**Background**

A firm that hires out robot cells needs an electric parallel gripper with two jaws. Its cells move to a new customer every few months. Fingers are changed often, by people who don't know the unit, and grippers come back with hard use behind them. Some cells work on battery lines. The fleet needs 2,000 grippers a year.

**Goals**

- Total stroke 45 mm, total grip force 520 N (260 N a jaw), payload 2 kg, jaw speed 40 mm/s.
- Each jaw bears a straight pull of 1,100 N, and 34.5 Nm from gripping with long fingers.
- Play at the jaws no more than 0.4 mm.
- The work stays gripped when the supply fails or a safety relay cuts it.
- Control is built in: one power cable, one PROFINET cable, and status lights at the cable end.
- Factory cost up to €1,000.

**Constraints**

- Within 210 × 85 × 115 mm, with its own connectors but without cables and fingers; at most 2.5 kg.
- Fits the fleet's adapter plates. Top: four M6 on 102 × 50 mm. Both sides: four M6 on 40 × 77 mm. Each face has two diagonal centring seats 9 H8, and its threads are blind, 10 mm deep.
- Fits the fleet's fingers: two M5 per jaw, 12 mm apart, each with a centring seat 7 H8.
- Supply 24 V, 2 A for the load and 1 A for logic, through a four-pole T-coded M12 plug. Bus through a D-coded M12 socket. An M4 earth point.
- IP40, indoors.
- No metals made mainly of copper, zinc or nickel, except electroless nickel and electrical parts.
- The maker is a mid-sized machine builder with turning, milling, grinding, sheet metal, welding and assembly. Within reach are suppliers of castings, forgings, profiles, mouldings, sintered parts, springs, gears, heat treatment, coatings and circuit boards.

# The design

## What the grip does to the guide

The payload is the easy part. At a friction of 0.1, two jaws at 260 N hold 2 × 0.1 × 260 = 52 N, against 20 N for 2 kg. The long finger is the hard part: 34.5 Nm at 260 N means a grip 133 mm below the guide.

If one motor pushes one jaw and that jaw drives the other, the first also feels the drive. The full 520 N acts 32.5 mm above its rollers, and the second jaw's 260 N comes off 9.7 mm above them:

34.6 + 16.9 − 2.5 = 49 Nm.

That figure sizes the guide.

## Folding the drive into 210 mm

| Choice | Taken | Alternative | Why it loses |
|---|---|---|---|
| Motor | above the screw, by belt | in line with it | behind the screw's locknut it ends 121.5 mm from the middle; with 96.8 mm on the connector side that is 218 mm, and the limit is 210 |
| Two jaws from one motor | one nut, two racks and a pinion | screw with left and right threads, two nuts | fits the length, but needs a special screw and a second nut; the cost aim favours a stock rolled screw |
| Guide | crossed rollers | greased sliding guide | with jaws of 61 mm, the longest the limit allows, 49 Nm gives 1,200 N at each end and 240 N of friction |
| Body | aluminium profile | steel | about 0.73 kg in aluminium is 2.1 kg in steel, which breaks the 2.5 kg limit |

From the bottom up come the guide, racks, screw (z = 44) and motor (z = 79). The 35 mm between the last two leaves 1 mm between a 32 mm brake and the 36 mm motor. Belt and pulleys sit at the far end, connectors at the other.

## From 0.183 Nm to 520 N

A closed-loop hybrid stepper gives 0.183 Nm at 1.3 A. A gripper works mostly near standstill, where a stepper is strong, so I prefer it to a dearer brushless servo with a gearhead.

- Pulleys of 24 and 30 teeth: 0.183 × 30/24 = 0.229 Nm at the screw.
- A lead of 2 mm: 2π × 0.229 / 0.002 = 719 N, or 590 N at an efficiency of 0.82. The need is 520 N.
- 40 mm/s means 1,200 rpm at the screw and 1,500 rpm at the motor.

The nut has two 6 mm trunnions, which lie in a steel fork on the driven jaw. It can pitch, and floats 0.3 mm each way across the screw, so a tilting jaw doesn't bend the screw. Gripping inwards puts the screw in tension.

Two angular contact bearings locate the screw at the belt end, and a ball bearing floats at the other. A rolled screw has no shoulder larger than its thread, so a pressed-on collar gives the bearings their shoulder.

## Reversing the motion

The pinion has module 0.8 and 18 teeth, and turns 179° for 22.5 mm. If only the second jaw meets the work, each mesh carries the whole 590 N, and the pinion's pin 1,180 N. At the pin's root that is 1,180 × 4.2 / 12.2 = 406 MPa, so the pin is hardened bearing steel. The 0.5 mm fillet there raises the stress about 1.7 times; fatigue at the root and the pressure on the pin's aluminium seat have still to be calculated. It stands in a ribbed bridge of the housing.

## Keeping hold without power

The rated thrust can turn the screw back with at most 520 × 0.002 / 2π = 0.17 Nm. A spring-applied brake of 0.4 Nm holds it. It sits on the screw and not on the motor, so once it has closed, a broken belt doesn't drop the work either. Until then it does, so the controller closes the brake at every grip and reports the work as held only after that, which costs at least 15 ms a cycle. The brake needs 15 ms to close; capacitors feed motor and logic meanwhile, for an estimated 30 ms.

## Jaws, rails and the 1 mm wire

Each jaw is 47.5 mm long and runs on two cages of five 6 mm rollers. I estimate 1,450 N on the worst roller, about a quarter of what dents it. Six set screws behind one rail take up play. A steel strip under the middle ties the rails against the rollers' wedge force and closes the gap between the jaws.

IP40 must stop a 1 mm wire. The gaps are 0.8 mm beside a jaw, 0.4 mm above it and 0.3 mm between its nose and the strip. The jaws need no seals, so none cost grip force.

Fingers are changed often, so the jaws are steel, and their centring sleeves are pressed in to stay with the gripper.

## Pieces and how they are made

| Piece | Material | Process |
|---|---|---|
| Housing | 6063-T6 | extruded, milled, anodised |
| Two end caps | A380 | die-cast, drilled, powder-coated outside |
| Light guide | PC | moulded |
| Rails | 100Cr6 | milled, raceway hardened, ground |
| Jaws | 16MnCr5 | milled, case-hardened, ground |
| Racks, nut fork | 42CrMo4 | milled; rack teeth cut and hardened |
| Pinion | 16MnCr5 | turned, hobbed, hardened, ground |
| Pinion pin | 100Cr6 | turned, hardened, ground |
| Thrust collar | 42CrMo4 | turned, flat milled |
| Drive and support plates | 6061-T6 | milled |
| End stops, cover strip, retainer | stainless 420, 304, 304 | laser-cut |
| Centring sleeves | stainless 303 | turned |
| Pulleys, flanges, magnet holder | 6061-T6 | turned; pulleys from toothed stock |
| Board carrier, lead guard | 5052-H32 | laser-cut; carrier bent |
| Three circuit boards | FR4 | etched, placed, reflowed |

At 2,000 a year a profile die suits the housing. Guide channel, rack tunnel and motor room run its whole 149 mm without draft, which leaves the outer faces, seats, holes and windows to mill. The caps need draft: 1.5° outside and 3.5° in the core.

Bought: motor, screw with nut, brake, belt, bearings, roller cages, connectors, PROFINET module and fasteners. The metals rule excludes brass pulleys, bronze bushes and zinc-plated screws.

## Boards and leads

An interface board behind the connector cap protects both supplies and carries the bus module and lights. The drive board lies along the far wall. A thermal pad passes its heat to an aluminium carrier, which two screws draw against the housing. A magnet on the motor's rear shaft faces an angle sensor.

Five leads join these parts, with 2, 4, 5, 6 and 10 poles, so none fits the wrong socket. None moves with the jaws. The two links to the cap are 150 mm long, so that it can lie beside the housing while they are plugged in; a shelf keeps their slack off the screw.

## Building and servicing it

1. Build screw, brake, motor, belt and drive board on the drive plate, and slide this unit in from the far end.
2. Fit the support plate and line it up on the screw.
3. Stack rails, cages and jaws on the bench, and insert them from below; the fork takes the nut.
4. Set the preload, then insert the pinion with both jaws equally far from their stops.
5. Fit the cover strip, plug in the links and close the caps.

With the far cap off (four screws), the belt and its tension slots are in reach.

## Check against the brief

| Target | Verdict |
|---|---|
| 520 N | met by calculation: 590 N |
| 45 mm stroke | met: 2 × 22.5 mm |
| 40 mm/s | gearing fits; motor torque at 1,500 rpm to be tested |
| 2 kg | met at a friction of 0.1: 52 N against 20 N |
| 1,100 N and 34.5 Nm a jaw | to be tested; estimated static safety 2.7 for the rollers with both at once; the M3 screws that hold the rails need their own sum before release |
| Play 0.4 mm | to be tested; estimate 0.30, just under 0.35 at worst |
| Grip kept without supply | brake torque met, 0.4 against 0.17 Nm; handover and restart to be tested |
| Built-in control, two cables, lights | boards, connectors and light pipes have their places; the boards' own parts, bus module and capacitors among them, aren't in the model yet and must be shown to fit; circuits and software to be tested |
| 210 × 85 × 115 mm | met: 182.3 × 75 × 101 |
| 2.5 kg | specified at 2.25 kg, which is what the pieces add up to; to be weighed |
| Adapter, finger, plug and earth interfaces | patterns met: M6 on 102 × 50 and 40 × 77 mm, 10 mm deep; M5 12 mm apart, with 6.98 mm sleeves for seats 7 H8; T- and D-coded M12; M4 earth. The housing's 9 mm seats are drawn without their H8, which must be added |
| 24 V, 2 A and 1 A | to be tested |
| IP40 | gaps 0.8 mm or less; to be tested |
| Barred metals | met; the connectors' brass and the sensor magnet's nickel count as electrical parts |
| €1,000 | not costed; served by the rolled screw, stepper and profile, but open until suppliers' prices and work times are added up |

Trade-offs I accept:

- The driven jaw's guide carries the screw's thrust as well as the grip.
- Fine dust gets in.
- Force is set by motor current, without a force sensor.
- The angle sensor covers a single turn, so the gripper must home against a stop. After a supply failure that could drop the work, so the controller starts with the brake closed, and homes only when the cell confirms that the work is supported.
- Play depends on the rack dowel holes lying within 0.01 mm.
- There is no safety input; an outside relay must cut the load supply.

## To be tested before release

The controller's two brake rules hold up release until handover and restart have been tested. Without them, a belt that snaps in mid-grip, or a supply that comes back, could drop 2 kg beside someone clearing the cell.

design.py (build123d, millimetres) builds the pieces and their assembly, and ends with product, the parts list, where each made piece names the folder of its shop programs. Its other words: bodies: what moves as one, the first standing still; joins: how the copies of a body hold; joints: a tree, each at 0 in the pose drawn; stops: copies that meet at the end of a range; couples: gears, screws, belts and cables; cables: drawn only; order: each copy with the way it comes from, and how far; show: about six seconds of the product at work; stands: false if it is held, hung or bolted down; mounted: what a wall, door or bench holds; yearly: how many are made in a year; spec: the ratings, loads, sizes and flows of such a product; drives: what moves each axis; tools: tool points with their payload; unit: two parts of one bought reducer or screw; tolerances: datums, sizes and fits that matter, by piece. Part 1 of 3:

FILE: design.py
"""Electric parallel gripper, size 36: 45 mm stroke, 520 N, controller and brake built in.

A stepper servo turns a ball screw through a toothed belt. The nut moves one jaw, and a pinion between two racks
moves the other. x runs along the body with the connectors at -x; the jaws are underneath.
"""
import functools
import math

from build123d import *


# Housing, outside
LENGTH, WIDTH, TOP, MID = 149, 75, 101, 51.5
END, SIDE = LENGTH / 2, WIDTH / 2
FLAT_Y = 30.2  # the top mounting face
SHOULDER_Y, SHOULDER_H, SHOULDER_R, CORNER_R = 25, 49.2, 40, 1.2  # where the four shoulders start, from the middle
RELIEF_H, RELIEF = 61, 0.5
MOUNT_DEPTH, SEAT_D, SEAT_DEPTH = 10, 9, 2.1  # the holes end flat, so that they stay blind at this depth
TOP_X, TOP_Y, SIDE_X, SIDE_PITCH, LOW_ROW_Z = 51, 25, 20, 77, 14.5
EARTH_X, EARTH_W, EARTH_FACE, EARTH_DEPTH = -42.5, 12.5, 0.3, 7
CAP_SCREW_Y, CAP_SCREW_PITCH, CAP_THREAD = 28, 80, 10.5
SIDE_ZS = (LOW_ROW_Z, LOW_ROW_Z + SIDE_PITCH)
TOP_HOLES = [(x, y) for x in (-TOP_X, TOP_X) for y in (-TOP_Y, TOP_Y)]
TOP_SEATS = [(-TOP_X, TOP_Y), (TOP_X, -TOP_Y)]
SIDE_HOLES = [(x, z) for x in (-SIDE_X, SIDE_X) for z in SIDE_ZS]  # as seen from that side
SIDE_SEATS = [(-SIDE_X, SIDE_ZS[1]), (SIDE_X, SIDE_ZS[0])]
CAP_SCREWS = [(y, z) for y in (-CAP_SCREW_Y, CAP_SCREW_Y) for z in (LOW_ROW_Z, LOW_ROW_Z + CAP_SCREW_PITCH)]

# Housing, inside
MOUTH_Y, LEDGE_Z, CHANNEL_Y, CEILING_Z = 31, 6, 24, 17  # the guide channel
PRELOAD_GAP, PRELOAD_XS = 0.3, [22 * k - 55 for k in range(6)]  # behind the far rail, so that it can be set both ways
TUNNEL_Y, TUNNEL_Z, TUNNEL_TOP = 14.5, 19.5, 25.6  # the racks run in it
ROOM_Y, FLOOR_Z, ROOM_TOP = 34.7, 24, 98.7
CHAMBER_Y, CHAMBER_ZS = 23.3, (19.2, 22.2)  # a void in each side, over the rail's seat
ROOF_Y, ROOF_Z, RIB_Y, RIB_Z = 17.5, 31.5, 5.5, 35.5  # the tunnel's roof and its rib carry the pinion's pin
BLOCK_Y, BLOCK_Z = 20, 88  # corners that take the mounting threads
PORT_Y, PORT_ZS, PORT_R, PORT_THREAD = 29.5, (29, 83), 4, 10  # ribs that take the plates' screws
DOWEL_Z, LOW_PORT_TOP, DOWEL_DEPTH = 35, 38.5, 6
PLATE_X, RECESS_Y, RECESS_GAP, RECESS_R = 55, 34, 0.2, 5.5  # both ends are milled back to the plates' seats
WINDOW_X, WINDOW_Y, BRIDGE_X, WINDOW_R = 48.8, 15, 8, 3.2
BOSS_ROOM_D = 34
COOLING_ZS = (50, 72)  # a land on the far wall, on which the board carrier lies
PLATE_DOWELS, DOWEL_SLOT = [(y, DOWEL_Z) for y in (-PORT_Y, PORT_Y)], 1  # the drive plate takes the near one in a short slot, the far one in a hole

# Guide and jaws
STROKE, OPEN = 22.5, 15  # each jaw's travel, and how far it stands from the middle
# The driven jaw tilts with 49 Nm: 260 N on a finger 133 long, and the screw's 520 N above the guide. The worst roller then takes 1,450 N, a quarter of what dents it.
ROLLER_Y, ROLLER_Z, ROLLER_D, ROLLER_LENGTH, ROLLER_PITCH, ROLLERS = 12, 11.5, 6, 5.8, 8, 5
VEE, VEE_RELIEF_W, VEE_RELIEF = 4.26, 1, 0.2  # roller centre to the groove's apex; the slot there
GUIDE_GAP, CAGE_T, CAGE_H = 0.8, 0.5, 10.4  # between jaw and rail; IP40 wants less than 1
RAIL_LENGTH, RAIL_Y, RAIL_EDGE = 140, ROLLER_Y + GUIDE_GAP / 2, 0.3
RAIL_SCREW_Y, RAIL_SCREW_XS, RAIL_SINK = 20, (-55, -41, -27, 27, 41, 55), 3.3
RAIL_DOWEL_X, RAIL_DOWEL_OUT, RAIL_NOTCH_W, RAIL_NOTCH_H, RAIL_NOTCH_Y = 48, 2.5, 3.2, 3.2, 18  # a notch over a dowel sets each rail lengthwise
END_SCREW_Y, END_SCREW_Z, END_THREAD = 19, 9.2, 5
JAW_LENGTH, JAW_Y, JAW_FACE_Z, NOSE_Z, JAW_TOP = STROKE + 25, ROLLER_Y - GUIDE_GAP / 2, 1.5, 6.3, CEILING_Z - 0.4
SHUTTER, SHUTTER_Z = 3, 15.4  # a lip on each jaw keeps the rack window covered when the jaws are shut
CLIP_ROOM_D, CLIP_ROOM_Z = 13, 15.1
CAGE_LENGTH, CAGE_HOME = ROLLERS * ROLLER_PITCH, (JAW_LENGTH + STROKE / 2) / 2  # a cage's middle when the jaws are shut; it moves half as far as its jaw
CAGE_PIN_D, CAGE_PIN_LENGTH, CAGE_PIN_Y, CAGE_PIN_GAP = 2, 8, ROLLER_Y - 0.8, 0.2  # a pin at each end of its way pushes back a cage that has crept
CAGE_PIN_REACH = (CAGE_LENGTH + CAGE_PIN_D) / 2 + CAGE_PIN_GAP
CAGE_PIN_XS = [s * x for s in (-1, 1) for x in (CAGE_HOME - CAGE_PIN_REACH, CAGE_HOME + STROKE / 2 + CAGE_PIN_REACH)]
NOSE, NOSE_R, FINGER_XS, FINGER_THREAD = 23.5, 0.5, (29.5, 41.5), 9
SLEEVE_D, SLEEVE_PRESS, SLEEVE_PLAY, SLEEVE_BORE, SLEEVE_H, SLEEVE_SEAT, SLEEVE_EDGE = 7, 0.03, 0.02, 5.3, 3, 1.5, 0.25
COVER_X, COVER_Y, COVER_T, TIE_Y, TIE_XS = 23, 23.8, 2, 20, (-16, 0, 16)
STOP_T, STOP_Y, STOP_EAR_Y, STOP_ZS = 2, 23, 15, (LEDGE_Z, 7.5, SHUTTER_Z - 0.7, 16.7)
RAIL_DOWELS = [(s * RAIL_DOWEL_X, s * RAIL_SCREW_Y) for s in (-1, 1)]

# Racks, pinion and nut carrier
MODULE, PINION_TEETH, BACKLASH, TOOTH_LEAD_IN = 0.8, 18, 0.08, 0.8  # all the backlash comes off the pinion
PITCH_R, RACK_PITCH = MODULE * PINION_TEETH / 2, MODULE * math.pi
RACK_Z, RACK_T, RACK_BACK, RACK_TIP = 17.4, 7.6, 13.6, -26.4
RACK_GAPS = [k * RACK_PITCH for k in range(-10, 2)]
HEAD_X0, HEAD_X1, HEAD_Y = 8.5, 25.5, -5.9
HEAD_SCREWS, HEAD_DOWELS, HEAD_DOWEL_DEPTH = [(12.5, 0), (21.5, 0)], [(17, -3), (17, 5)], 4.4
PAD_Y = 8
PINION_Z, PINION_W, PINION_BORE = 17.3, 8, 8
JOURNAL_D, PIN_SEAT_D, COLLAR_D, COLLAR_T, COLLAR_Z, CLIP_D, CLIP_T, PIN_END = 4.99, 6, 9.5, 0.6, 26, 4, 0.7, 15.7
COLLAR_R = 0.5
CARRIER_Y, CARRIER_TOP, CARRIER_FLOOR, CARRIER_FOOT, CARRIER_R, FORK_LEAD_IN = 12.5, 48, 29.5, 0.5, 1, 1
FORK_X, FORK_PLAY, NUT_FLOAT = (HEAD_X0 + HEAD_X1) / 2, 0.05, 0.3  # the nut's play along the screw, and its float each way across it

# Screw, brake, belt and motor
SCREW_Z, SCREW_D, LEAD, SCREW_END = 44, 8, 2, 81
NUT_D, NUT_LENGTH, NUT_SQUARE, NUT_SQUARE_LENGTH, TRUNNION_D = 14, 18, 15.4, 10, 6
FORK_GAP, FORK_SLOT, FORK_FLOOR = NUT_SQUARE + 2 * NUT_FLOAT, TRUNNION_D + FORK_PLAY, SCREW_Z - TRUNNION_D / 2 - NUT_FLOAT
PLATE_T, PLATE_GAP, BOSS_D, BOSS_X, BOSS_PCD, BOSS_THREAD = 6, 0.2, 30, 47.5, 24, 7
PLATE_FACE = PLATE_X + PLATE_T
FIXED_BEARING, FLOATING_BEARING = (6, 17, 6), (5, 16, 5)
BEARING_FACE = PLATE_FACE + 0.3  # the outer rings stand proud, so that the retainer clamps them at any width
BEARING_X, SHOULDER_BORE = BEARING_FACE - 2 * FIXED_BEARING[2], 14
RETAINER_D, RETAINER_T, SUPPORT_TOP = 33, 3, 56
GUARD_END, GUARD_YS, GUARD_T, GUARD_SCREW_YS, GUARD_THREAD = -1, (-33, 18), 1, (-12, 12), 6
SADDLE_AT, SADDLE_W, SADDLE_H = (-45, -4), 10, 11
BRAKE_D, BRAKE_LENGTH, BRAKE_HUB_D, BRAKE_HUB_LENGTH, BRAKE_PILOT, BRAKE_PLAY = 32, 24, 13, 10, 1.3, 0.04
SEAT_X, BRAKE_SEAT_D, BRAKE_FLAT = 36, 9.5, 4.25  # the thrust collar: the brake's seat, and the bearings' shoulder
THRUST_LENGTH, THRUST_EDGE = BEARING_X - SEAT_X, 0.5
THRUST_BORE, THRUST_PRESS = 6.2, 0.02  # H6 on r5: under the rolled thread's root, and over the bearings' journal
BELT_PITCH, BELT_W, BELT_T, BELT_LINE = 2, 6, 0.6, 0.25
GROOVE_DEPTH, GROOVE_R, GROOVE_FLANK, TOOTH_R = 0.78, 0.6, 10, 0.15  # 2GT: the belt's teeth are 0.75 high and R0.555
MOTOR_TEETH, SCREW_TEETH, CENTRES = 24, 30, 35  # a belt of 62 teeth
MOTOR_Z, MOTOR_W, MOTOR_LENGTH, MOTOR_HOLES, PILOT_D, TENSION = SCREW_Z + CENTRES, 36, 55, 26, 22, 1.5
MOTOR_REAR, FRONT_SHAFT, REAR_SHAFT, SHAFT_D, SHAFT_FLAT = PLATE_X - MOTOR_LENGTH, 25, 7, 5, 2
PULLEY_X, PULLEY_W, PULLEY_LENGTH, HUB_D, SET_SCREW_AT = 67, 7.5, 14, 12, 11
FLANGE_D, FLANGE_T = 18, 1.5
HOLDER_D, HOLDER_LENGTH, HOLDER_GAP, MAGNET_D, MAGNET_T, SPACER = 9, 8.5, 1.5, 6, 2.5, 12
HOLDER_BORE, MAGNET_SEAT = 5.05, 6.1  # room for the adhesive
MOTOR_SCREWS = [(sy * MOTOR_HOLES / 2, sz * MOTOR_HOLES / 2) for sy in (-1, 1) for sz in (-1, 1)]
BRAKE_SCREWS, RETAINER_SCREWS = ([(BOSS_PCD / 2 * math.cos(math.radians(a + k * 120)), BOSS_PCD / 2 * math.sin(math.radians(a + k * 120))) for k in range(3)] for a in (90, 30))

# Caps, as seen from outside: X across, Y up, Z out from the housing
CAP_T, CAP_INSET, CAP_WALL, CAP_EDGE, DRAFT, CORE_DRAFT = 11, 0.3, 2.2, 0.5, 1.5, 3.5
CROWN_X, CROWN_R = 22, 58  # the face falls away toward the sides
NOTCH_X, NOTCH_Y = 19, 15.7
PANEL_X, PANEL_YS, PANEL_DEPTH, SLOPE_DEPTH = 33.3, (24, 85.8), 0.6, 0.2
PAD_X, PAD_CORNER_Y, FOOT_CORNER_Y, PAD_R = 21.4, 80, 17.5, 1
BROW_Z, CAP_RELIEF_Z = 7.7, 5  # where the two slopes and the side reliefs end
SINK_D, SINK_Z, CAP_HOLE_D = 8, 7.4, 4.6
SCREW_BOSS_D, CORE_R, FOOT_POCKET_YS = 8.4, 0.6, (5.7, 16.4)
CAP_PINS, CAP_PIN_WALL, CAP_PIN_DEPTH = [(s * 33.8, 8.3) for s in (-1, 1)], 2.4, 4.4  # spring pins locate each cap and bond it to the housing
CONNECTOR_X, POWER_Y, BUS_Y, SPOT_D, SPOT_Z = 17.5, 73.5, 50, 17.5, 10.1
CONNECTOR_HOLE, CONNECTOR_FLAT, EARTH_WASHER_T = 12.3, 5.3, 0.5
LIGHTS, LIGHT_D = [(24.2, 38.8), (30.7, 38.8), (24.2, 31.8)], 3.2
LIGHT_SEAT, LIGHT_FLANGE_D, LIGHT_WEB_T, LIGHT_END, LIGHT_PLAY, LIGHT_POST = 4, 4.6, 1.5, 1.5, 0.15, (26.6, 35.8)
CAP_BOSSES, CAP_BOSS_D, CAP_BOSS_THREAD = [(-27.5, 80), (-27.5, 31), (29, 62), (12, 31)], 6, 5.5
POWER_PIN_CIRCLE, BUS_PIN_CIRCLE, PIN_HOLE = 5.8, 5, 1.2

# Boards and their carrier
BOARD_T, BOARD_HOLE = 1.6, 3.2
INTERFACE_W, INTERFACE_YS, INTERFACE_R = 66, (25.5, 86.5), 5.5
DRIVE_BOARD, DRIVE_BOARD_Z = (102, 35), 57.5
DRIVE_BOARD_HOLES = [(x, y) for x in (-46.5, 46.5) for y in (-13, 13)]
ENCODER_W, ENCODER_HOLE = 33, 2.7
TRAY_Y, TRAY_T, TRAY_R, TRAY_LIP_Y, TRAY_NUT_Y, STANDOFF = 33.5, 1.5, 1.5, 19, 24.5, 5
TRAY_NUTS = [(1, 47), (1, 68), (-1, 47)]  # which end, and height
CLINCH_HOLE, TRAY_SCREW_HOLE = 4.2, 4  # the plates' holes let the carrier settle on the wall
WALL_NUTS, WALL_SINK_D = [(13.5, 5), (46.5, 5)], 7  # two screws draw it there, one each side of the pad
PAD_AT, PAD_SIZE, PAD_T = (30, 3), (26, 20), 4  # the board squeezes it to 3.5
SOCKET_PITCH, SOCKET_W, SOCKET_H, PLUG_TOP = 2, 4.5, 6, 8  # JST PH
DRIVE_SOCKETS = {"power": (5, -38, 3), "signal": (10, -29, 13), "encoder": (6, -23.5, 3), "motor": (4, -9, 3), "brake": (2, 12, -1.5)}  # poles, place
INTERFACE_SOCKETS = {"power": (5, -4, 64), "signal": (10, -8, 80)}
ENCODER_SOCKET = (6, 0, -10)
WALL_SCREWS = [(x, DRIVE_BOARD_Z + y) for x, y in WALL_NUTS]
POLES = sorted(poles for poles, _, _ in DRIVE_SOCKETS.values())  # no two leads share a size, so none fits the wrong socket

THREADS = {2.5: (0.45, 2.05), 3: (0.5, 2.5), 4: (0.7, 3.3), 5: (0.8, 4.2), 6: (1, 5)}  # pitch, tap drill
CLEARANCE = {2.5: 2.9, 3: 3.4, 4: 4.5}
DRILL_POINT, FLAT_POINT, LEAD_IN = 140, 180, 0.3
DOWEL_PRESS_D = 2.98  # reamed in aluminium, it keeps a 3 mm dowel
DOWEL_POSITION = 0.01  # the zone in which each hole for a rack's dowel lies
ON_BASE = (Align.CENTER, Align.CENTER, Align.MIN)
HANGING = (Align.CENTER, Align.CENTER, Align.MAX)


# ---------------------------------------------------------------- shared features

def facing_up(sketch):
    return Sketch([face if face.normal_at().Z > 0 else -face for face in sketch.faces()])


def rounded_outline(corners):
    """A sketch through corners (x, y) or (x, y, radius)."""
    with BuildSketch() as sketch:
        with BuildLine():
            Polyline(*[c[:2] for c in corners], close=True)
        make_face()
        for x, y, radius in (c for c in corners if len(c) > 2 and c[2]):
            fillet(sketch.vertices().sort_by_distance((x, y, 0))[0], radius)
    return facing_up(sketch.sketch)


def drafted(sketch, height, angle):
    """The sketch drawn up along Z, narrowing by that angle."""
    with BuildPart() as part:
        extrude(sketch, height, dir=(0, 0, 1))
        draft([f for f in part.faces() if abs(f.normal_at().Z) < 0.5], Plane.XY, angle)
    return part.part


def both_sides(half):
    """The corners of the right half, bottom to top, and their mirror image."""
    return [*half, *[(-c[0], *c[1:]) for c in reversed(half)]]


def turned(profile):
    """A solid of revolution about Z through (radius, z)."""
    with BuildPart() as part:
        with BuildSketch(Plane.XZ):
            add(rounded_outline(profile))
        revolve(axis=Axis.Z)
    return part.part


def drill_depth(size, thread):
    """A blind tapped hole is drilled two pitches past its thread."""
    return thread + 2 * THREADS[size][0]


def point_length(d, angle=DRILL_POINT):
    return d / 2 * math.tan(math.radians(90 - angle / 2))


def tapped_hole(size, thread, through=False, point=DRILL_POINT):
    """Down from z = 0: lead-in, thread, and the tap drill's end."""
    r, core, depth = size / 2, THREADS[size][1] / 2, drill_depth(size, thread)
    end = [(0, -thread)] if through else [(core, -thread), (core, -depth), (0, -depth - point_length(2 * core, point))]
    return turned([(0, 0), (r + LEAD_IN, 0), (r, -LEAD_IN), (r, -thread), *end])


def seat(d, depth):
    """A flat-bottomed or through bore with its lead-in, down from z = 0."""
    return turned([(0, 0), (d / 2 + LEAD_IN, 0), (d / 2, -LEAD_IN), (d / 2, -depth), (0, -depth)])


def dowel_hole(depth, d=3):
    """For a 3 mm dowel; drilled 2.9 a millimetre deeper than it is sized."""
    return turned([(0, 0), (1.5 + LEAD_IN, 0), (d / 2, -LEAD_IN), (d / 2, -depth), (1.45, -depth), (1.45, -depth - 1), (0, -depth - 1 - point_length(2.9))])


def pin_hole():
    """Drilled for half of a cap's spring pin, down from z = 0."""
    r = CAGE_PIN_D / 2
    return turned([(0, 0), (r + LEAD_IN, 0), (r, -LEAD_IN), (r, -CAP_PIN_DEPTH), (0, -CAP_PIN_DEPTH - point_length(CAGE_PIN_D))])


def involute_teeth(module, teeth, outside_d, backlash):
    """A 20 degree wheel with a tooth on +X."""
    pressure = math.radians(20)
    pitch_r, tip_r = module * teeth / 2, outside_d / 2
    base_r, root_r = pitch_r * math.cos(pressure), pitch_r - 1.25 * module
    involute = lambda a: math.tan(a) - a
    thick = module * math.pi / 2 - backlash
    half = lambda r: thick / 2 / pitch_r + involute(pressure) - involute(math.acos(min(base_r / r, 1)))
    at = lambda r, a: (r * math.cos(a), r * math.sin(a))
    foot_r, step = max(base_r, root_r), 2 * math.pi / teeth
    with BuildSketch() as sketch:
        with BuildLine():
            for a in (k * step for k in range(teeth)):
                for way in (-1, 1):
                    ThreePointArc(*[at(r, a + way * half(r)) for r in (foot_r, (foot_r + tip_r) / 2, tip_r)])
                    if foot_r > root_r:
                        Line(at(root_r, a + way * half(root_r)), at(foot_r, a + way * half(foot_r)))
                ThreePointArc(at(tip_r, a - half(tip_r)), at(tip_r, a), at(tip_r, a + half(tip_r)))
                ThreePointArc(at(root_r, a + half(root_r)), at(root_r, a + step / 2), at(root_r, a + step - half(root_r)))
        make_face()
    return sketch.sketch


def fall(distance, radius):
    """How far an arc of that radius has left its tangent."""
    return radius - math.sqrt(radius**2 - max(distance, 0) ** 2)


def crowned_outline(inset=0.0, corner=CORNER_R):
    """The body's section: upright sides, and top and bottom that fall away in four shoulders."""
    side, high, radius = SIDE - inset, SHOULDER_H - inset, SHOULDER_R - inset
    with BuildSketch() as sketch:
        with BuildLine():
            Line((0, high), (SHOULDER_Y, high))
            TangentArc((SHOULDER_Y, high), (side, high - fall(side - SHOULDER_Y, radius)), tangent=(1, 0))
            Polyline((side, high - fall(side - SHOULDER_Y, radius)), (side, 0), (0, 0), (0, high))
        make_face()
        fillet(sketch.vertices().group_by(Axis.X)[-1].sort_by(Axis.Y)[-1], corner)
        mirror(about=Plane.YZ)
        mirror(about=Plane.XZ)
    return Pos(0, MID) * sketch.sketch


# ---------------------------------------------------------------- housing

def housing_section(stock=0.0):
    """The extruded profile in (y, z); the rail seats are drawn with that much stock."""
    relief = [(SIDE + 1, MID - RELIEF_H / 2 - 1.2), (SIDE - RELIEF, MID - RELIEF_H / 2 + 0.3), (SIDE - RELIEF, MID + RELIEF_H / 2 - 0.3), (SIDE + 1, MID + RELIEF_H / 2 + 1.2)]
    port_y = PORT_Y - PORT_R
    with BuildSketch() as section:
        add(crowned_outline())
        add(rounded_outline(both_sides([(FLAT_Y + 1.4, TOP - 2), (FLAT_Y, TOP, 0.4)])))
        add(rounded_outline(relief), mode=Mode.SUBTRACT)
        add(rounded_outline([(-y, z) for y, z in relief]), mode=Mode.SUBTRACT)
        add(rounded_outline(both_sides([(MOUTH_Y, 0), (MOUTH_Y, LEDGE_Z), (CHANNEL_Y - stock, LEDGE_Z), (CHANNEL_Y - stock, CEILING_Z - stock)])), mode=Mode.SUBTRACT)
        for s in (-1, 1):
            add(rounded_outline(box_corners(s * CHAMBER_Y, CHAMBER_ZS[0], s * ROOM_Y, CHAMBER_ZS[1], 1.2)), mode=Mode.SUBTRACT)
        add(rounded_outline(both_sides([(TUNNEL_Y, TUNNEL_Z, 0.5), (TUNNEL_Y, TUNNEL_TOP, 0.5)])), mode=Mode.SUBTRACT)
        add(rounded_outline(both_sides([
            (RIB_Y, RIB_Z, 1), (RIB_Y, ROOF_Z, 1), (ROOF_Y, ROOF_Z, 2), (ROOF_Y, FLOOR_Z, 0.8), (port_y, FLOOR_Z, 1), (port_y, LOW_PORT_TOP, 2), (ROOM_Y, LOW_PORT_TOP, 1),
            (ROOM_Y, PORT_ZS[1] - PORT_R, 1), (port_y, PORT_ZS[1] - PORT_R, 3), (port_y, BLOCK_Z, 1), (BLOCK_Y, BLOCK_Z, 2), (BLOCK_Y, ROOM_TOP, 1.5)])), mode=Mode.SUBTRACT)
        add(rounded_outline([(ROOM_Y + 0.5, COOLING_ZS[0] - 1.7), (ROOM_Y + 0.5, COOLING_ZS[1] + 1.7), (TRAY_Y, COOLING_ZS[1], 1), (TRAY_Y, COOLING_ZS[0], 1)]))
    return section.sketch


def box_corners(x0, y0, x1, y1, radius=0):
    return [(x0, y0, radius), (x1, y0, radius), (x1, y1, radius), (x0, y1, radius)]


def recess_corners(inset=0.0):
    """What is milled out of each end of the housing, in (y, z)."""
    gap = RECESS_GAP + inset
    return box_corners(gap - RECESS_Y, FLOOR_Z + gap, RECESS_Y - gap, BLOCK_Z - gap, RECESS_R - inset)


def face_plane(normal, x_dir, distance):
    return Plane(origin=Vector(normal) * distance, x_dir=x_dir, z_dir=normal)


def frame_at(origin, z_dir, x_dir=None):
    return Plane(origin=origin, x_dir=x_dir, z_dir=z_dir).location


def make_housing():
    with BuildPart() as housing:
        extrude(Plane.YZ * housing_section(), END, both=True, dir=(1, 0, 0))
        sides = [face_plane((0, s, 0), (-s, 0, 0), SIDE) for s in (-1, 1)]
        for plane, holes, seats in [(Plane.XY.offset(TOP), TOP_HOLES, TOP_SEATS), *[(side, SIDE_HOLES, SIDE_SEATS) for side in sides]]:
            with Locations(*[plane * Pos(p) for p in seats]):
                add(seat(SEAT_D, SEAT_DEPTH), mode=Mode.SUBTRACT)
            with Locations(*[plane * Pos(*p, -SEAT_DEPTH) for p in seats]):
                add(tapped_hole(6, MOUNT_DEPTH - SEAT_DEPTH, point=FLAT_POINT), mode=Mode.SUBTRACT)
            with Locations(*[plane * Pos(p) for p in holes if p not in seats]):
                add(tapped_hole(6, MOUNT_DEPTH, point=FLAT_POINT), mode=Mode.SUBTRACT)
        # Earth point
        with BuildSketch(sides[0]):
            with Locations((EARTH_X, SIDE_ZS[1] + 10)):
                SlotCenterToCenter(20, EARTH_W, rotation=90)
        extrude(amount=-EARTH_FACE, mode=Mode.SUBTRACT)
        with Locations(sides[0] * Pos(EARTH_X, SIDE_ZS[1], -EARTH_FACE)):
            add(tapped_hole(4, EARTH_DEPTH), mode=Mode.SUBTRACT)
        # Gap and preload screws behind the far rail
        extrude(Plane.YZ * rounded_outline(box_corners(0, LEDGE_Z, CHANNEL_Y + PRELOAD_GAP, CEILING_Z)), END, both=True, mode=Mode.SUBTRACT)
        with Locations(*[sides[1] * Pos(x, ROLLER_Z) for x in PRELOAD_XS]):
            add(tapped_hole(4, SIDE - CHANNEL_Y, through=True), mode=Mode.SUBTRACT)
        # Countersinks for the screws that draw the board carrier to the far wall
        with Locations(*[frame_at((x, SIDE - RELIEF, z), (0, 1, 0)) for x, z in WALL_SCREWS]):
            CounterSinkHole(CLEARANCE[3] / 2, WALL_SINK_D / 2, SIDE - TRAY_Y, 90)
        # Ends: cap threads and pins, plate recesses, plate threads and the drive plate's dowels
        for s in (1, -1):
            end, floor = (face_plane((s, 0, 0), (0, s, 0), d) for d in (END, PLATE_X))
            extrude(floor * rounded_outline(recess_corners()), END - PLATE_X, mode=Mode.SUBTRACT)
            with Locations(*[end * Pos(p) for p in CAP_SCREWS]):
                add(tapped_hole(4, CAP_THREAD), mode=Mode.SUBTRACT)
            with Locations(*[end * Pos(p) for p in CAP_PINS]):
                add(pin_hole(), mode=Mode.SUBTRACT)
            with Locations(*[floor * Pos(p) for p in plate_holes(s)[0]]):
                add(tapped_hole(4, PORT_THREAD), mode=Mode.SUBTRACT)
        with Locations(*[Plane.YZ.offset(PLATE_X) * Pos(p) for p in PLATE_DOWELS]):
            add(dowel_hole(DOWEL_DEPTH, DOWEL_PRESS_D), mode=Mode.SUBTRACT)
        with Locations(Plane.YZ.offset(PLATE_X) * Pos(0, SCREW_Z)):
            Cylinder(BOSS_ROOM_D / 2, PLATE_X - BOSS_X + 3, align=HANGING, mode=Mode.SUBTRACT)
        # Underside: rack window, a way up on each side of the pinion's bridge, pin seat, rail threads and dowels
        extrude(Plane.XY.offset(CEILING_Z) * rounded_outline(box_corners(-WINDOW_X, -WINDOW_Y, WINDOW_X, WINDOW_Y, WINDOW_R)), TUNNEL_TOP - 0.1 - CEILING_Z, mode=Mode.SUBTRACT)
        for x0, x1 in ((-WINDOW_X, -BRIDGE_X), (BRIDGE_X, WINDOW_X)):
            extrude(Plane.XY.offset(CEILING_Z) * rounded_outline(box_corners(x0, -WINDOW_Y, x1, WINDOW_Y, WINDOW_R)), RIB_Z - CEILING_Z, mode=Mode.SUBTRACT)
        under = lambda z: face_plane((0, 0, -1), (1, 0, 0), -z)
        with Locations(under(COLLAR_Z)):
            Cylinder(COLLAR_D / 2 + 0.75, 1, align=ON_BASE, mode=Mode.SUBTRACT)
            add(seat(PIN_SEAT_D, RIB_Z - COLLAR_Z), mode=Mode.SUBTRACT)
        with Locations(*[under(CEILING_Z) * Pos(x, y) for x in RAIL_SCREW_XS for y in (-RAIL_SCREW_Y, RAIL_SCREW_Y)]):
            add(tapped_hole(3, FLOOR_Z - CEILING_Z, through=True), mode=Mode.SUBTRACT)
        with Locations(*[Pos(x, y, CEILING_Z) * Rot(180, 0, 0) for x, y in RAIL_DOWELS]):
            add(seat(DOWEL_PRESS_D, FLOOR_Z - CEILING_Z), mode=Mode.SUBTRACT)
    return housing.part


# ---------------------------------------------------------------- caps

def crown(z):
    """All that lies behind the cap's face, with the flat middle at z."""
    edge = SIDE + 2
    with BuildPart() as part:
        with BuildSketch(Plane.XZ):
            with BuildLine():
                Line((-CROWN_X, z), (CROWN_X, z))
                for s in (-1, 1):
                    TangentArc((s * CROWN_X, z), (s * edge, z - fall(edge - CROWN_X, CROWN_R)), tangent=(s, 0))
                    Line((s * edge, z - fall(edge - CROWN_X, CROWN_R)), (s * edge, -1))
                Line((-edge, -1), (edge, -1))
            make_face()
        extrude(amount=TOP + 5, dir=(0, 1, 0))
    return part.part


def slopes(lower=0.0):
    """All that lies behind the two slopes that fall from the panel's edges to the top and the notch."""
    z = CAP_T - SLOPE_DEPTH - lower
    drop = CAP_T - SLOPE_DEPTH - BROW_Z
    reach = lambda y0, y1: (y0 + 1.5 * (y1 - y0), z - 1.5 * drop)
    low, high = reach(PANEL_YS[0], NOTCH_Y), reach(PANEL_YS[1], TOP)
    with BuildPart() as part:
        extrude(Plane.YZ * rounded_outline([(low[0], -1), (high[0], -1), high, (PANEL_YS[1], z), (PANEL_YS[0], z), low]), SIDE + 3, both=True)
    return part.part


def side_reliefs():
    """The steel that forms the relief in each side of a cap."""
    with BuildPart() as part:
        with BuildSketch():
            with Locations(*[(s * (SIDE - CAP_INSET - RELIEF - 0.15 + 4), MID) for s in (-1, 1)]):
                Rectangle(8, RELIEF_H)
        extrude(amount=CAP_RELIEF_Z, taper=2)
        fillet(part.edges().filter_by(Axis.X).group_by(Axis.Z)[-1], 1.5)
    return part.part


def field_corners(wider=0.0):
    """What is sunk between the four corner pads: the notch, the panel, and a slope above and below it."""
    half = [(NOTCH_X, -1, 0), (NOTCH_X, FOOT_CORNER_Y, 1), (PANEL_X, PANEL_YS[0] + 0.6, 1.5), (PANEL_X, PAD_CORNER_Y, 2), (PAD_X, PANEL_YS[1] + 0.5, 1), (PAD_X, TOP + 2, 0)]
    return both_sides([(x + wider, y, r) for x, y, r in half])


def cap_rim():
    """The two raised sides of a cap with their corner pads and counterbores; all their edges are blended."""
    with BuildSketch() as plan:
        add(crowned_outline(CAP_INSET))
        add(rounded_outline(field_corners()), mode=Mode.SUBTRACT)
        fillet([v for v in plan.vertices() if abs(v.Y - MID) > SHOULDER_H - 1 and abs(v.X) < SHOULDER_Y - 1], PAD_R)
    with BuildPart() as rim:
        for side in plan.faces():
            add(drafted(facing_up(side), CAP_T + 1, DRAFT))
        add(crown(CAP_T), mode=Mode.INTERSECT)
        with Locations(*[(x, y, SINK_Z) for x, y in CAP_SCREWS]):
            Cone(SINK_D / 2 - 0.1, SINK_D / 2 + 0.2, 4, align=ON_BASE, mode=Mode.SUBTRACT)
        walls, tops = ({e for f in rim.faces() if (abs(f.normal_at().Z) < 0.2) == upright for e in f.edges()} for upright in (True, False))
        fillet([e for e in walls & tops if e.bounding_box().min.Z > SINK_Z + 0.1], CAP_EDGE)
    return rim.part


def cap_field():
    """The sunk middle of a cap, from the notch to the top."""
    with BuildPart() as field:
        add(crown(CAP_T - SLOPE_DEPTH))
        add(slopes(), mode=Mode.INTERSECT)
        add(drafted(rounded_outline(box_corners(-WIDTH, PANEL_YS[0] + 0.7, WIDTH, PANEL_YS[1] - 0.7)), CAP_T, -CORE_DRAFT), mode=Mode.SUBTRACT)
        add(crown(CAP_T - PANEL_DEPTH) & slopes())
        extrude(rounded_outline(field_corners(1.5)), CAP_T, mode=Mode.INTERSECT)
        add(drafted(rounded_outline(box_corners(-WIDTH, NOTCH_Y, WIDTH, MID + SHOULDER_H - CAP_INSET)), CAP_T, DRAFT), mode=Mode.INTERSECT)
    return field.part


def cap_brow():
    """The top mounting face runs on into the cap, set back so that an adapter plate clears the paint."""
    with BuildPart() as brow:
        add(drafted(rounded_outline(box_corners(-FLAT_Y, TOP - 2.2, FLAT_Y, TOP - CAP_INSET)), BROW_Z + 0.2, DRAFT))
        fillet(brow.edges().filter_by(Axis.Y).group_by(Axis.Z)[-1], 2)
        fillet([e for e in brow.faces().sort_by(Axis.Y)[-1].edges() if e.center().Z > 1], CAP_EDGE / 2)
    return brow.part


@functools.cache
def cap_outside():
    """A cap before it is cored: crowned face, sunk panel, counterbores, and the notch that lets the fingers pass."""
    with BuildPart() as cap:
        add([cap_field(), cap_rim(), cap_brow()])
    return cap.part


def cored(sketch, roof):
    """A drafted core that reaches up to that roof, with its top edge rounded."""
    with BuildPart() as core:
        add(drafted(sketch, CAP_T - 1, CORE_DRAFT))
        add(roof, mode=Mode.INTERSECT)
        walls = [f for f in core.faces() if abs(f.normal_at().Z) < 0.1]
        fillet([e for f in walls for e in f.edges() if e.bounding_box().min.Z > CAP_WALL], CORE_R)
    return core.part


@functools.cache
def cap_room():
    """What the core takes out of the back of a cap: the room, the screw holes, and blind pockets in the feet, walled off from the room."""
    side, low, high = SIDE - CAP_INSET - RELIEF - CAP_WALL, CAP_SCREWS[0][1], CAP_SCREWS[1][1]
    land = SINK_D / 2 + 1.6
    room = [(NOTCH_X + 2, NOTCH_Y + 2.5, 2), (NOTCH_X + 4.5, low + land, 2), (side, low + land, 2), (side, high - land, 2), (CAP_SCREW_Y - land, high - land, 4), (CAP_SCREW_Y - land, TOP - CAP_WALL - 0.3, 2)]
    with BuildPart() as roof:
        add(crown(CAP_T - PANEL_DEPTH - CAP_WALL))
        add(slopes(CAP_WALL), mode=Mode.INTERSECT)
        tops = [f for f in roof.faces() if f.normal_at().Z > 0.5]
        sloping, level = ({e for f in tops if (abs(f.normal_at().Y) > 0.1) == kind for e in f.edges()} for kind in (True, False))
        fillet(list(sloping & level), 8)
    inner, outer, boss = NOTCH_X + CAP_WALL, CAP_PINS[1][0] - CAP_PIN_WALL, SCREW_BOSS_D / 2
    foot = [(inner, FOOT_POCKET_YS[0], 1.5), (outer, FOOT_POCKET_YS[0], 1.5), (outer, low - boss, 1.5), (CAP_SCREW_Y - boss, low - boss, boss),
            (CAP_SCREW_Y - boss, FOOT_POCKET_YS[1], 1.2), (inner, FOOT_POCKET_YS[1], 1.2)]
    pocket = cored(rounded_outline(foot), Box(WIDTH, TOP, 2 * (SINK_Z - CAP_WALL), mode=Mode.PRIVATE))
    with BuildPart() as part:
        add(cored(rounded_outline(both_sides(room)), roof.part))
        add([pocket, pocket.mirror(Plane.YZ)])
        with Locations(*CAP_SCREWS):
            Cone(CAP_HOLE_D / 2 + 0.45, CAP_HOLE_D / 2, SINK_Z, align=ON_BASE)
    return part.part


def far_cap_casting():
    with BuildPart() as cap:
        add(cap_outside())
        add(side_reliefs(), mode=Mode.SUBTRACT)
        add(cap_room(), mode=Mode.SUBTRACT)
    return cap.part


def make_far_cap():
    with BuildPart() as cap:
        add(far_cap_casting())
        with Locations(*[Pos(p) * Rot(180, 0, 0) for p in CAP_PINS]):
            add(pin_hole(), mode=Mode.SUBTRACT)
    return cap.part


def light_seat_z(x):
    """The back of the pad round a light pipe, whose end lies level with the panel."""
    return round(CAP_T - PANEL_DEPTH - fall(x - CROWN_X, CROWN_R) - LIGHT_SEAT, 1)


CONNECTORS = [(CONNECTOR_X, POWER_Y), (CONNECTOR_X, BUS_Y)]
NUT_SEAT_Z = SPOT_Z - 2.6


def connector_cap_outside():
    with BuildPart() as cap:
        add(cap_outside())
        with Locations(*[(x, y, SPOT_Z) for x, y in CONNECTORS]):
            Cone(SPOT_D / 2, SPOT_D / 2 + 0.3, 1, align=ON_BASE, mode=Mode.SUBTRACT)
    return cap.part


def connector_cap_room():
    """The core of the connector cap, with nut seats, board bosses and pads for the light guide."""
    spread = lambda height: height * math.tan(math.radians(CORE_DRAFT))
    with BuildPart() as room:
        add(cap_room())
        with Locations(*[(x, y, NUT_SEAT_Z) for x, y in CONNECTORS]):
            Cone(SPOT_D / 2, SPOT_D / 2 + 1, 2, align=ON_BASE, mode=Mode.SUBTRACT)
        with Locations(*CAP_BOSSES):
            Cone(CAP_BOSS_D / 2, CAP_BOSS_D / 2 + spread(CAP_T), CAP_T, align=ON_BASE, mode=Mode.SUBTRACT)
        with Locations(*[(x, y, light_seat_z(x)) for x, y in LIGHTS]):
            Cone(4, 4 + spread(4), 4, align=ON_BASE, mode=Mode.SUBTRACT)
        # Holes with one flat take each connector one way round only
        with BuildSketch(Plane.XY.offset(NUT_SEAT_Z)):
            with Locations(*CONNECTORS):
                Circle(CONNECTOR_HOLE / 2 + spread(SPOT_Z - NUT_SEAT_Z))
            with Locations((CONNECTOR_X + CONNECTOR_FLAT + spread(SPOT_Z - NUT_SEAT_Z), MID)):
                Rectangle(CONNECTOR_HOLE, TOP, align=(Align.MIN, Align.CENTER), mode=Mode.SUBTRACT)
        extrude(amount=SPOT_Z - NUT_SEAT_Z, taper=CORE_DRAFT)
    return room.part


def connector_cap_casting():
    with BuildPart() as cap:
        add(connector_cap_outside())
        add(side_reliefs(), mode=Mode.SUBTRACT)
        add(connector_cap_room(), mode=Mode.SUBTRACT)
    return cap.part


def make_connector_cap():
    with BuildPart() as cap:
        add(connector_cap_casting())
        with Locations(*LIGHTS):
            Cylinder(LIGHT_D / 2, CAP_T, align=ON_BASE, mode=Mode.SUBTRACT)
        with Locations(*[Pos(p) * Rot(180, 0, 0) for p in CAP_BOSSES]):
            add(tapped_hole(3, CAP_BOSS_THREAD), mode=Mode.SUBTRACT)
        with Locations(*[Pos(p) * Rot(180, 0, 0) for p in CAP_PINS]):
            add(pin_hole(), mode=Mode.SUBTRACT)
    return cap.part


LIGHT_WEB_TOP = min(light_seat_z(x) for x, _ in LIGHTS)


def make_light_guide():
    """In the cap's coordinates: three pipes on one web, shut in between the cap's pads and the board, on which its post stands."""
    r, flange, web = (LIGHT_D - LIGHT_PLAY) / 2, LIGHT_FLANGE_D / 2, LIGHT_WEB_TOP - LIGHT_WEB_T
    with BuildSketch() as outline:
        with Locations(*LIGHTS):
            Circle(flange)
        make_hull()
    with BuildPart() as guide:
        add(Pos(0, 0, web) * drafted(outline.sketch, LIGHT_WEB_T, DRAFT))
        for x, y in LIGHTS:
            pad = light_seat_z(x)
            with Locations((x, y)):
                add(turned([(0, LIGHT_END), (r - 0.1, LIGHT_END), (r, web, 0.4), (flange - 0.2, web), (flange - 0.25, pad), (r, pad), (r - 0.04, pad + LIGHT_SEAT), (0, pad + LIGHT_SEAT)]))
        with Locations(LIGHT_POST):
            add(turned([(0, LIGHT_PLAY), (0.9, LIGHT_PLAY), (1, web, 0.4), (1.5, web), (0, web)]))
    return guide.part


# ---------------------------------------------------------------- guide and jaws

def vee_groove(toward):
    """The raceway's section in (y, z): a 90 degree vee whose apex lies toward +y or -y of the rollers, with its relief."""
    neck = VEE - VEE_RELIEF_W / 2
    half = [(0, VEE), (neck, VEE_RELIEF_W / 2), (VEE + VEE_RELIEF, VEE_RELIEF_W / 2)]
    return [(ROLLER_Y + toward * d, ROLLER_Z + h) for d, h in half] + [(ROLLER_Y + toward * d, ROLLER_Z - h) for d, h in reversed(half)]


CAGE_PINS = [Pos(x, CAGE_PIN_Y, ROLLER_Z) * Rot(-90, 0, 0) for x in CAGE_PIN_XS]
RAIL_NOTCH = [(RAIL_DOWEL_X + x, CEILING_Z + z, r) for x, z, r in both_sides([(RAIL_NOTCH_W / 2, -RAIL_NOTCH_H, 1.5), (RAIL_NOTCH_W / 2, 4, 1.5)])]


def make_rail():
    with BuildPart() as rail:
        with BuildSketch(Plane.YZ) as section:
            add(rounded_outline(box_corners(RAIL_Y, LEDGE_Z, CHANNEL_Y, CEILING_Z)))
            chamfer(section.vertices().group_by(Axis.X)[-1], RAIL_EDGE)
            add(rounded_outline(vee_groove(1)), mode=Mode.SUBTRACT)
        extrude(amount=RAIL_LENGTH / 2, both=True)
        with Locations(*[Pos(x, RAIL_SCREW_Y, LEDGE_Z) * Rot(180, 0, 0) for x in RAIL_SCREW_XS]):
            CounterBoreHole(CLEARANCE[3] / 2, 3, RAIL_SINK, CEILING_Z - LEDGE_Z)
        with Locations(*[Pos(x, TIE_Y, LEDGE_Z) * Rot(180, 0, 0) for x in TIE_XS]):
            add(tapped_hole(4, CEILING_Z - LEDGE_Z, through=True), mode=Mode.SUBTRACT)
        extrude(Plane.XZ.offset(-CHANNEL_Y) * rounded_outline(RAIL_NOTCH), CHANNEL_Y - RAIL_NOTCH_Y, mode=Mode.SUBTRACT)
        with Locations(*[face_plane((s, 0, 0), (0, s, 0), RAIL_LENGTH / 2) * Pos(s * END_SCREW_Y, END_SCREW_Z) for s in (-1, 1)]):
            add(tapped_hole(3, END_THREAD), mode=Mode.SUBTRACT)
        r = CAGE_PIN_D / 2
        with Locations(*CAGE_PINS):
            add(turned([(0, 0), (r, 0), (r, CAGE_PIN_LENGTH), (0, CAGE_PIN_LENGTH + point_length(CAGE_PIN_D))]), mode=Mode.SUBTRACT)
    return rail.part


def make_jaw():
    """x = 0 is the face that meets the other jaw. The low nose runs behind the cover strip, and the shutter over the end stop."""
    with BuildPart() as jaw:
        side = [(0, NOSE_Z), (NOSE, NOSE_Z, NOSE_R), (NOSE, JAW_FACE_Z), (JAW_LENGTH, JAW_FACE_Z), (JAW_LENGTH, SHUTTER_Z, NOSE_R),
                (JAW_LENGTH + SHUTTER, SHUTTER_Z), (JAW_LENGTH + SHUTTER, JAW_TOP), (0, JAW_TOP)]
        extrude(Plane.XZ * rounded_outline(side), JAW_Y, both=True)
        for s in (-1, 1):
            extrude(Plane.YZ * rounded_outline([(s * y, z) for y, z in vee_groove(-1)]), JAW_LENGTH + SHUTTER, mode=Mode.SUBTRACT)
        extrude(Plane.XY.offset(JAW_TOP) * rounded_outline(box_corners(HEAD_X0, HEAD_Y, HEAD_X1, PAD_Y, 1)), RACK_Z - JAW_TOP)
        fillet(jaw.faces().filter_by(Axis.Z).group_by(Axis.Z)[-2][0].inner_wires()[0].edges(), NOSE_R)
        with Locations((0, 0, CLIP_ROOM_Z)):
            Cylinder(CLIP_ROOM_D / 2, JAW_TOP - CLIP_ROOM_Z, align=ON_BASE, mode=Mode.SUBTRACT)
        with Locations(*[(x, y, RACK_Z) for x, y in HEAD_SCREWS]):
            add(tapped_hole(4, RACK_Z - NOSE_Z, through=True), mode=Mode.SUBTRACT)
        with Locations(*[(x, y, RACK_Z) for x, y in HEAD_DOWELS]):
            add(dowel_hole(HEAD_DOWEL_DEPTH + 0.5), mode=Mode.SUBTRACT)  # ground to 3 P6 for a dowel 3 m6; both are drawn at 3
        with Locations(*[Pos(x, 0, JAW_FACE_Z) * Rot(180, 0, 0) for x in FINGER_XS]):
            add(seat(SLEEVE_D, SLEEVE_SEAT), mode=Mode.SUBTRACT)
            with Locations((0, 0, -SLEEVE_SEAT)):
                add(tapped_hole(5, FINGER_THREAD - SLEEVE_SEAT), mode=Mode.SUBTRACT)
    return jaw.part


def make_centring_sleeve():
    """The lower half slips into a finger's seat 7 H8."""
    with BuildPart() as sleeve:
        Cylinder((SLEEVE_D - SLEEVE_PLAY) / 2, SLEEVE_H - SLEEVE_SEAT, align=ON_BASE)
        with Locations((0, 0, SLEEVE_H)):
            Cylinder((SLEEVE_D + SLEEVE_PRESS) / 2, SLEEVE_SEAT, align=HANGING)
        ends = sleeve.edges().filter_by(GeomType.CIRCLE).sort_by(Axis.Z)
        chamfer([ends[0], ends[-1]], SLEEVE_EDGE)
        Hole(SLEEVE_BORE / 2)
    return sleeve.part


ROLLER_PLACES = [Pos((k - (ROLLERS - 1) / 2) * ROLLER_PITCH) * Rot(45 if k % 2 else -45, 0, 0) for k in range(ROLLERS)]  # each at right angles to the next


def make_roller():
    with BuildPart() as roller:
        Cylinder(ROLLER_D / 2, ROLLER_LENGTH)
        chamfer(roller.edges().filter_by(GeomType.CIRCLE), 0.15)
    return roller.part


def make_roller_cage():
    with BuildPart() as cage:
        Box(CAGE_LENGTH, CAGE_T, CAGE_H)
        with Locations(*ROLLER_PLACES):
            Cylinder(ROLLER_D / 2 + 0.04, ROLLER_LENGTH + 0.08, mode=Mode.SUBTRACT)
    return cage.part


def end_stop_corners():
    low, bar, notch, top = STOP_ZS
    return both_sides([(STOP_EAR_Y - 1, bar, 1), (STOP_EAR_Y, low, 0.5), (STOP_Y, low, 1.5), (STOP_Y, top, 1.5), (STOP_EAR_Y, top, 1), (STOP_EAR_Y - 2, notch, 1)])


END_SCREWS = [(s * END_SCREW_Y, END_SCREW_Z) for s in (-1, 1)]
TIE_SCREWS = [(x, s * TIE_Y) for s in (-1, 1) for x in TIE_XS]

def make_end_stop():
    """Across the ends of both rails: it stops the jaw at the full thrust of the screw."""
    with BuildPart() as stop:
        extrude(rounded_outline(end_stop_corners()), STOP_T)
        with Locations(*END_SCREWS):
            Hole(CLEARANCE[3] / 2)
    return stop.part


def make_cover_strip():
    """Closes the gap between the jaws, and ties the rails against the rollers' wedge force: it takes 1,700 N, and three M4 a side hold 2,700."""
    with BuildPart() as cover:
        extrude(rounded_outline(box_corners(-COVER_X, -COVER_Y, COVER_X, COVER_Y, 2)), COVER_T)
        with Locations(*TIE_SCREWS):
            Hole(CLEARANCE[4] / 2)
    return cover.part


# ---------------------------------------------------------------- racks, pinion and nut carrier

def rack_corners():
    tips = PITCH_R - MODULE
    return [(RACK_TIP, tips), (HEAD_X0, tips, 2.2), (HEAD_X0, HEAD_Y, 1), (HEAD_X1, HEAD_Y, 1), (HEAD_X1, RACK_BACK, 3), (RACK_TIP, RACK_BACK, 1)]


def make_rack():
    flank = math.tan(math.radians(20))
    gap = lambda depth: RACK_PITCH / 4 - depth * flank
    with BuildPart() as rack:
        extrude(rounded_outline(rack_corners()), RACK_T)
        with BuildSketch():
            with Locations(*[(x, PITCH_R) for x in RACK_GAPS]):
                add(rounded_outline(both_sides([(gap(-1.25 * MODULE), -1.25 * MODULE), (gap(1.25 * MODULE), 1.25 * MODULE)])))
        extrude(amount=RACK_T, mode=Mode.SUBTRACT)
        with Locations(*HEAD_SCREWS):
            Hole(CLEARANCE[4] / 2)
        with Locations(*[(x, y, RACK_T) for x, y in HEAD_DOWELS]):
            add(seat(3, RACK_T), mode=Mode.SUBTRACT)
    return rack.part


def make_pinion():
    """The teeth are chamfered at the end that goes in between the racks."""
    tip = PITCH_R + MODULE
    with BuildPart() as pinion:
        extrude(involute_teeth(MODULE, PINION_TEETH, 2 * tip, BACKLASH), PINION_W)
        add(turned([(tip - TOOTH_LEAD_IN, PINION_W), (tip + 1, PINION_W - TOOTH_LEAD_IN - 1), (tip + 1, PINION_W)]), mode=Mode.SUBTRACT)
        with Locations((0, 0, PINION_W)):
            add(seat(PINION_BORE, PINION_W), mode=Mode.SUBTRACT)
    return pinion.part


def pinion_pin_profile():
    """(radius, z) from the clip's end to the pressed end; z = 0 is the collar's seat."""
    journal, press, groove = JOURNAL_D / 2, PIN_SEAT_D / 2 + 0.015, PINION_Z - COLLAR_Z - 0.05
    low, high = PIN_END - COLLAR_Z, RIB_Z - COLLAR_Z - 0.5
    return [(journal - 0.3, low), (journal, low + 0.3), (journal, groove - CLIP_T - 0.05), (CLIP_D / 2, groove - CLIP_T - 0.05), (CLIP_D / 2, groove), (journal, groove),
            (journal, -COLLAR_T, COLLAR_R), (COLLAR_D / 2, -COLLAR_T), (COLLAR_D / 2, 0), (press, 0, COLLAR_R), (press, high - 0.6), (press - 0.3, high)]


def make_pinion_pin():
    profile = pinion_pin_profile()
    with BuildPart() as pin:
        add(turned([(0, profile[0][1]), *profile, (0, profile[-1][1])]))
    return pin.part


def fork_opening(width, floor, radius=0):
    """The section of a slot down from the carrier's top, with its lead-in."""
    return rounded_outline(both_sides([(width / 2, floor, radius), (width / 2, CARRIER_TOP - FORK_LEAD_IN), (width / 2 + FORK_LEAD_IN, CARRIER_TOP)]))


def make_nut_carrier():
    """A fork on the driven rack's head, in the jaw's x and y. The nut's trunnions bear in its slots, so the screw gets the thrust, but not the jaw's tilt or offset."""
    foot = RACK_Z + RACK_T
    with BuildPart() as carrier:
        with BuildSketch(Plane.YZ.offset(HEAD_X0)):
            add(rounded_outline(box_corners(-CARRIER_Y, foot + CARRIER_FOOT, CARRIER_Y, CARRIER_TOP)))
            add(rounded_outline(box_corners(HEAD_Y, foot, PAD_Y, CARRIER_FLOOR)))
            add(fork_opening(FORK_GAP, CARRIER_FLOOR, CARRIER_R), mode=Mode.SUBTRACT)
        extrude(amount=HEAD_X1 - HEAD_X0)
        extrude(Plane.XZ * Pos(FORK_X) * fork_opening(FORK_SLOT, FORK_FLOOR, CARRIER_R), CARRIER_Y, both=True, mode=Mode.SUBTRACT)
        with Locations(*[(x, y, CARRIER_FLOOR) for x, y in HEAD_SCREWS]):
            Cylinder(CLEARANCE[4] / 2, CARRIER_FLOOR - foot, align=HANGING, mode=Mode.SUBTRACT)
        with Locations(*[Pos(x, y, foot) * Rot(180, 0, 0) for x, y in HEAD_DOWELS]):
            add(seat(3, CARRIER_FLOOR - foot), mode=Mode.SUBTRACT)
    return carrier.part


# ---------------------------------------------------------------- plates, drawn in (y, z) with Z along the body

def drive_plate_corners():
    (x0, y0, r), _, (x1, y1, _), _ = recess_corners(PLATE_GAP)
    tab = MOTOR_W / 2 + 0.5
    return both_sides([(x1, y0, r), (x1, y1, r), (tab, y1, 4.5), (tab, MOTOR_Z + tab, 3)])


def support_plate_corners():
    (x0, y0, r), _, (x1, _, _), _ = recess_corners(PLATE_GAP)
    return both_sides([(x1, y0, r), (x1, SUPPORT_TOP, r)])


def plate_holes(end):
    """Screw holes for the housing's ribs and for the board carrier, in the plate at that end."""
    ports = [(y, z) for y in (-PORT_Y, PORT_Y) for z in (PORT_ZS if end > 0 else PORT_ZS[:1])]
    return ports, [(end * TRAY_NUT_Y, z) for e, z in TRAY_NUTS if e == end]


def make_drive_plate():
    """Carries the motor in slots, and the screw's fixed bearings and the brake on its boss."""
    ports, tray = plate_holes(1)
    with BuildPart() as plate:
        extrude(rounded_outline(drive_plate_corners()), PLATE_T)
        with Locations((0, SCREW_Z)):
            Cylinder(BOSS_D / 2, PLATE_X - BOSS_X, align=HANGING)
        with Locations(Pos(0, SCREW_Z, BOSS_X - PLATE_X) * Rot(180, 0, 0)):
            add(seat(SHOULDER_BORE, PLATE_FACE - BOSS_X), mode=Mode.SUBTRACT)
        with Locations((0, SCREW_Z, PLATE_T)):
            add(seat(FIXED_BEARING[1], PLATE_FACE - BEARING_X), mode=Mode.SUBTRACT)
            with Locations(*RETAINER_SCREWS):
                add(tapped_hole(2.5, BOSS_THREAD), mode=Mode.SUBTRACT)
        with Locations(*[Pos(x, SCREW_Z + y, BOSS_X - PLATE_X) * Rot(180, 0, 0) for x, y in BRAKE_SCREWS]):
            add(tapped_hole(2.5, BOSS_THREAD), mode=Mode.SUBTRACT)
        with BuildSketch():
            with Locations((0, MOTOR_Z)):
                SlotCenterToCenter(TENSION, PILOT_D + 0.2, rotation=90)
                with Locations(*MOTOR_SCREWS):
                    SlotCenterToCenter(TENSION, CLEARANCE[3], rotation=90)
        extrude(amount=PLATE_T, mode=Mode.SUBTRACT)
        for places, d in ((ports, CLEARANCE[4]), (tray, TRAY_SCREW_HOLE)):
            with Locations(*places):
                Hole(d / 2)
        slot_dowel, round_dowel = PLATE_DOWELS
        with Locations(Pos(round_dowel) * Rot(180, 0, 0)):
            add(seat(3, PLATE_T), mode=Mode.SUBTRACT)
        with BuildSketch():
            with Locations(slot_dowel):
                SlotCenterToCenter(DOWEL_SLOT, 3)
        extrude(amount=PLATE_T, mode=Mode.SUBTRACT)
        mouths = plate.faces().filter_by(Plane.XY).sort_by_distance((*slot_dowel, 0))[0].inner_wires()
        chamfer(mouths.sort_by_distance((*slot_dowel, 0))[0].edges(), LEAD_IN)
    return plate.part


def make_support_plate():
    """The screw's free end. Its bearing floats in the plain bore, and the plate is lined up on the screw before it is tightened."""
    ports, tray = plate_holes(-1)
    with BuildPart() as plate:
        extrude(rounded_outline(support_plate_corners()), PLATE_T)
        with Locations((0, SCREW_Z, PLATE_T)):
            add(seat(FLOATING_BEARING[1], PLATE_T), mode=Mode.SUBTRACT)
        with Locations(*[Pos(y, SUPPORT_TOP, PLATE_T / 2) * Rot(-90, 0, 0) for y in GUARD_SCREW_YS]):
            add(tapped_hole(3, GUARD_THREAD), mode=Mode.SUBTRACT)
        for places, d in ((ports, CLEARANCE[4]), (tray, TRAY_SCREW_HOLE)):
            with Locations(*places):
                Hole(d / 2)
    return plate.part


GUARD_OUTLINE = box_corners(-PLATE_FACE, GUARD_YS[0], GUARD_END, GUARD_YS[1], 2)
GUARD_SCREWS = [(-PLATE_X - PLATE_T / 2, y) for y in GUARD_SCREW_YS]


def make_lead_guard():
    """A shelf on the support plate, in the product's x and y: it keeps the leads' slack off the screw and the nut."""
    with BuildPart() as guard:
        extrude(rounded_outline(GUARD_OUTLINE), GUARD_T)
        with Locations(*GUARD_SCREWS):
            Hole(CLEARANCE[3] / 2)
    return guard.part


def make_bearing_retainer():
    with BuildPart() as retainer:
        Cylinder(RETAINER_D / 2, RETAINER_T, align=ON_BASE)
        Hole(SHOULDER_BORE / 2)
        with Locations(*RETAINER_SCREWS):
            Hole(CLEARANCE[2.5] / 2)
    return retainer.part


def make_thrust_collar():
    """Pressed on the ball screw, with z = 0 against the thread's end, and clamped there by the locknut. Its flat drives the brake's disc, and its far face bears on the inner ring all round."""
    with BuildPart() as collar:
        Cylinder(BRAKE_SEAT_D / 2, THRUST_LENGTH, align=ON_BASE)
        chamfer(collar.faces().sort_by(Axis.Z)[-1].edges(), THRUST_EDGE)
        with Locations(Rot(180, 0, 0)):
            add(seat(THRUST_BORE, THRUST_LENGTH), mode=Mode.SUBTRACT)
        with Locations((BRAKE_FLAT, 0, 0)):
            Box(BRAKE_SEAT_D, BRAKE_SEAT_D, THRUST_LENGTH, align=(Align.MIN, Align.CENTER, Align.MIN), mode=Mode.SUBTRACT)
    return collar.part


# ---------------------------------------------------------------- belt drive and encoder

def pulley_d(teeth):
    return round(teeth * BELT_PITCH / math.pi - 2 * BELT_LINE, 2)


def toothed_bar(teeth):
    """The section of 2GT pulley stock: round grooves with flanks that open to rounded tips, and a groove on +X."""
    tip, lean = pulley_d(teeth) / 2, math.radians(GROOVE_FLANK)
    centre = tip - GROOVE_DEPTH + GROOVE_R
    x, y = centre - GROOVE_R * math.sin(lean), GROOVE_R * math.cos(lean)
    with BuildSketch() as groove:
        with BuildLine():
            ThreePointArc((x, -y), (centre - GROOVE_R, 0), (x, y))
            Polyline((x, y), (x + 1, y + math.tan(lean)), (x + 1, -y - math.tan(lean)), (x, -y))
        make_face()
    with BuildSketch() as section:
        Circle(tip)
        with PolarLocations(0, teeth):
            add(facing_up(groove.sketch), mode=Mode.SUBTRACT)
        fillet([v for v in section.vertices() if math.hypot(v.X, v.Y) > tip - 0.01], TOOTH_R)
    return section.sketch


def pulley(teeth, stub):
    """Teeth from z = 0, then the hub, with its set screw in line with a groove on +X; a stub behind takes a flange."""
    with BuildPart() as part:
        extrude(toothed_bar(teeth), PULLEY_W)
        with Locations((0, 0, -stub)):
            Cylinder(HUB_D / 2, PULLEY_LENGTH + stub, align=ON_BASE)
        chamfer(part.faces().sort_by(Axis.Z)[-1].edges(), LEAD_IN)
        with Locations(Pos(0, 0, -stub) * Rot(180, 0, 0)):
            add(seat(SHAFT_D, PULLEY_LENGTH + stub), mode=Mode.SUBTRACT)
        with Locations(Pos(0, 0, SET_SCREW_AT) * Rot(0, 90, 0)):
            Cylinder(1.5, HUB_D, align=ON_BASE, mode=Mode.SUBTRACT)
    return part.part


def make_motor_pulley():
    return pulley(MOTOR_TEETH, FLANGE_T)


def make_screw_pulley():
    return pulley(SCREW_TEETH, 0)
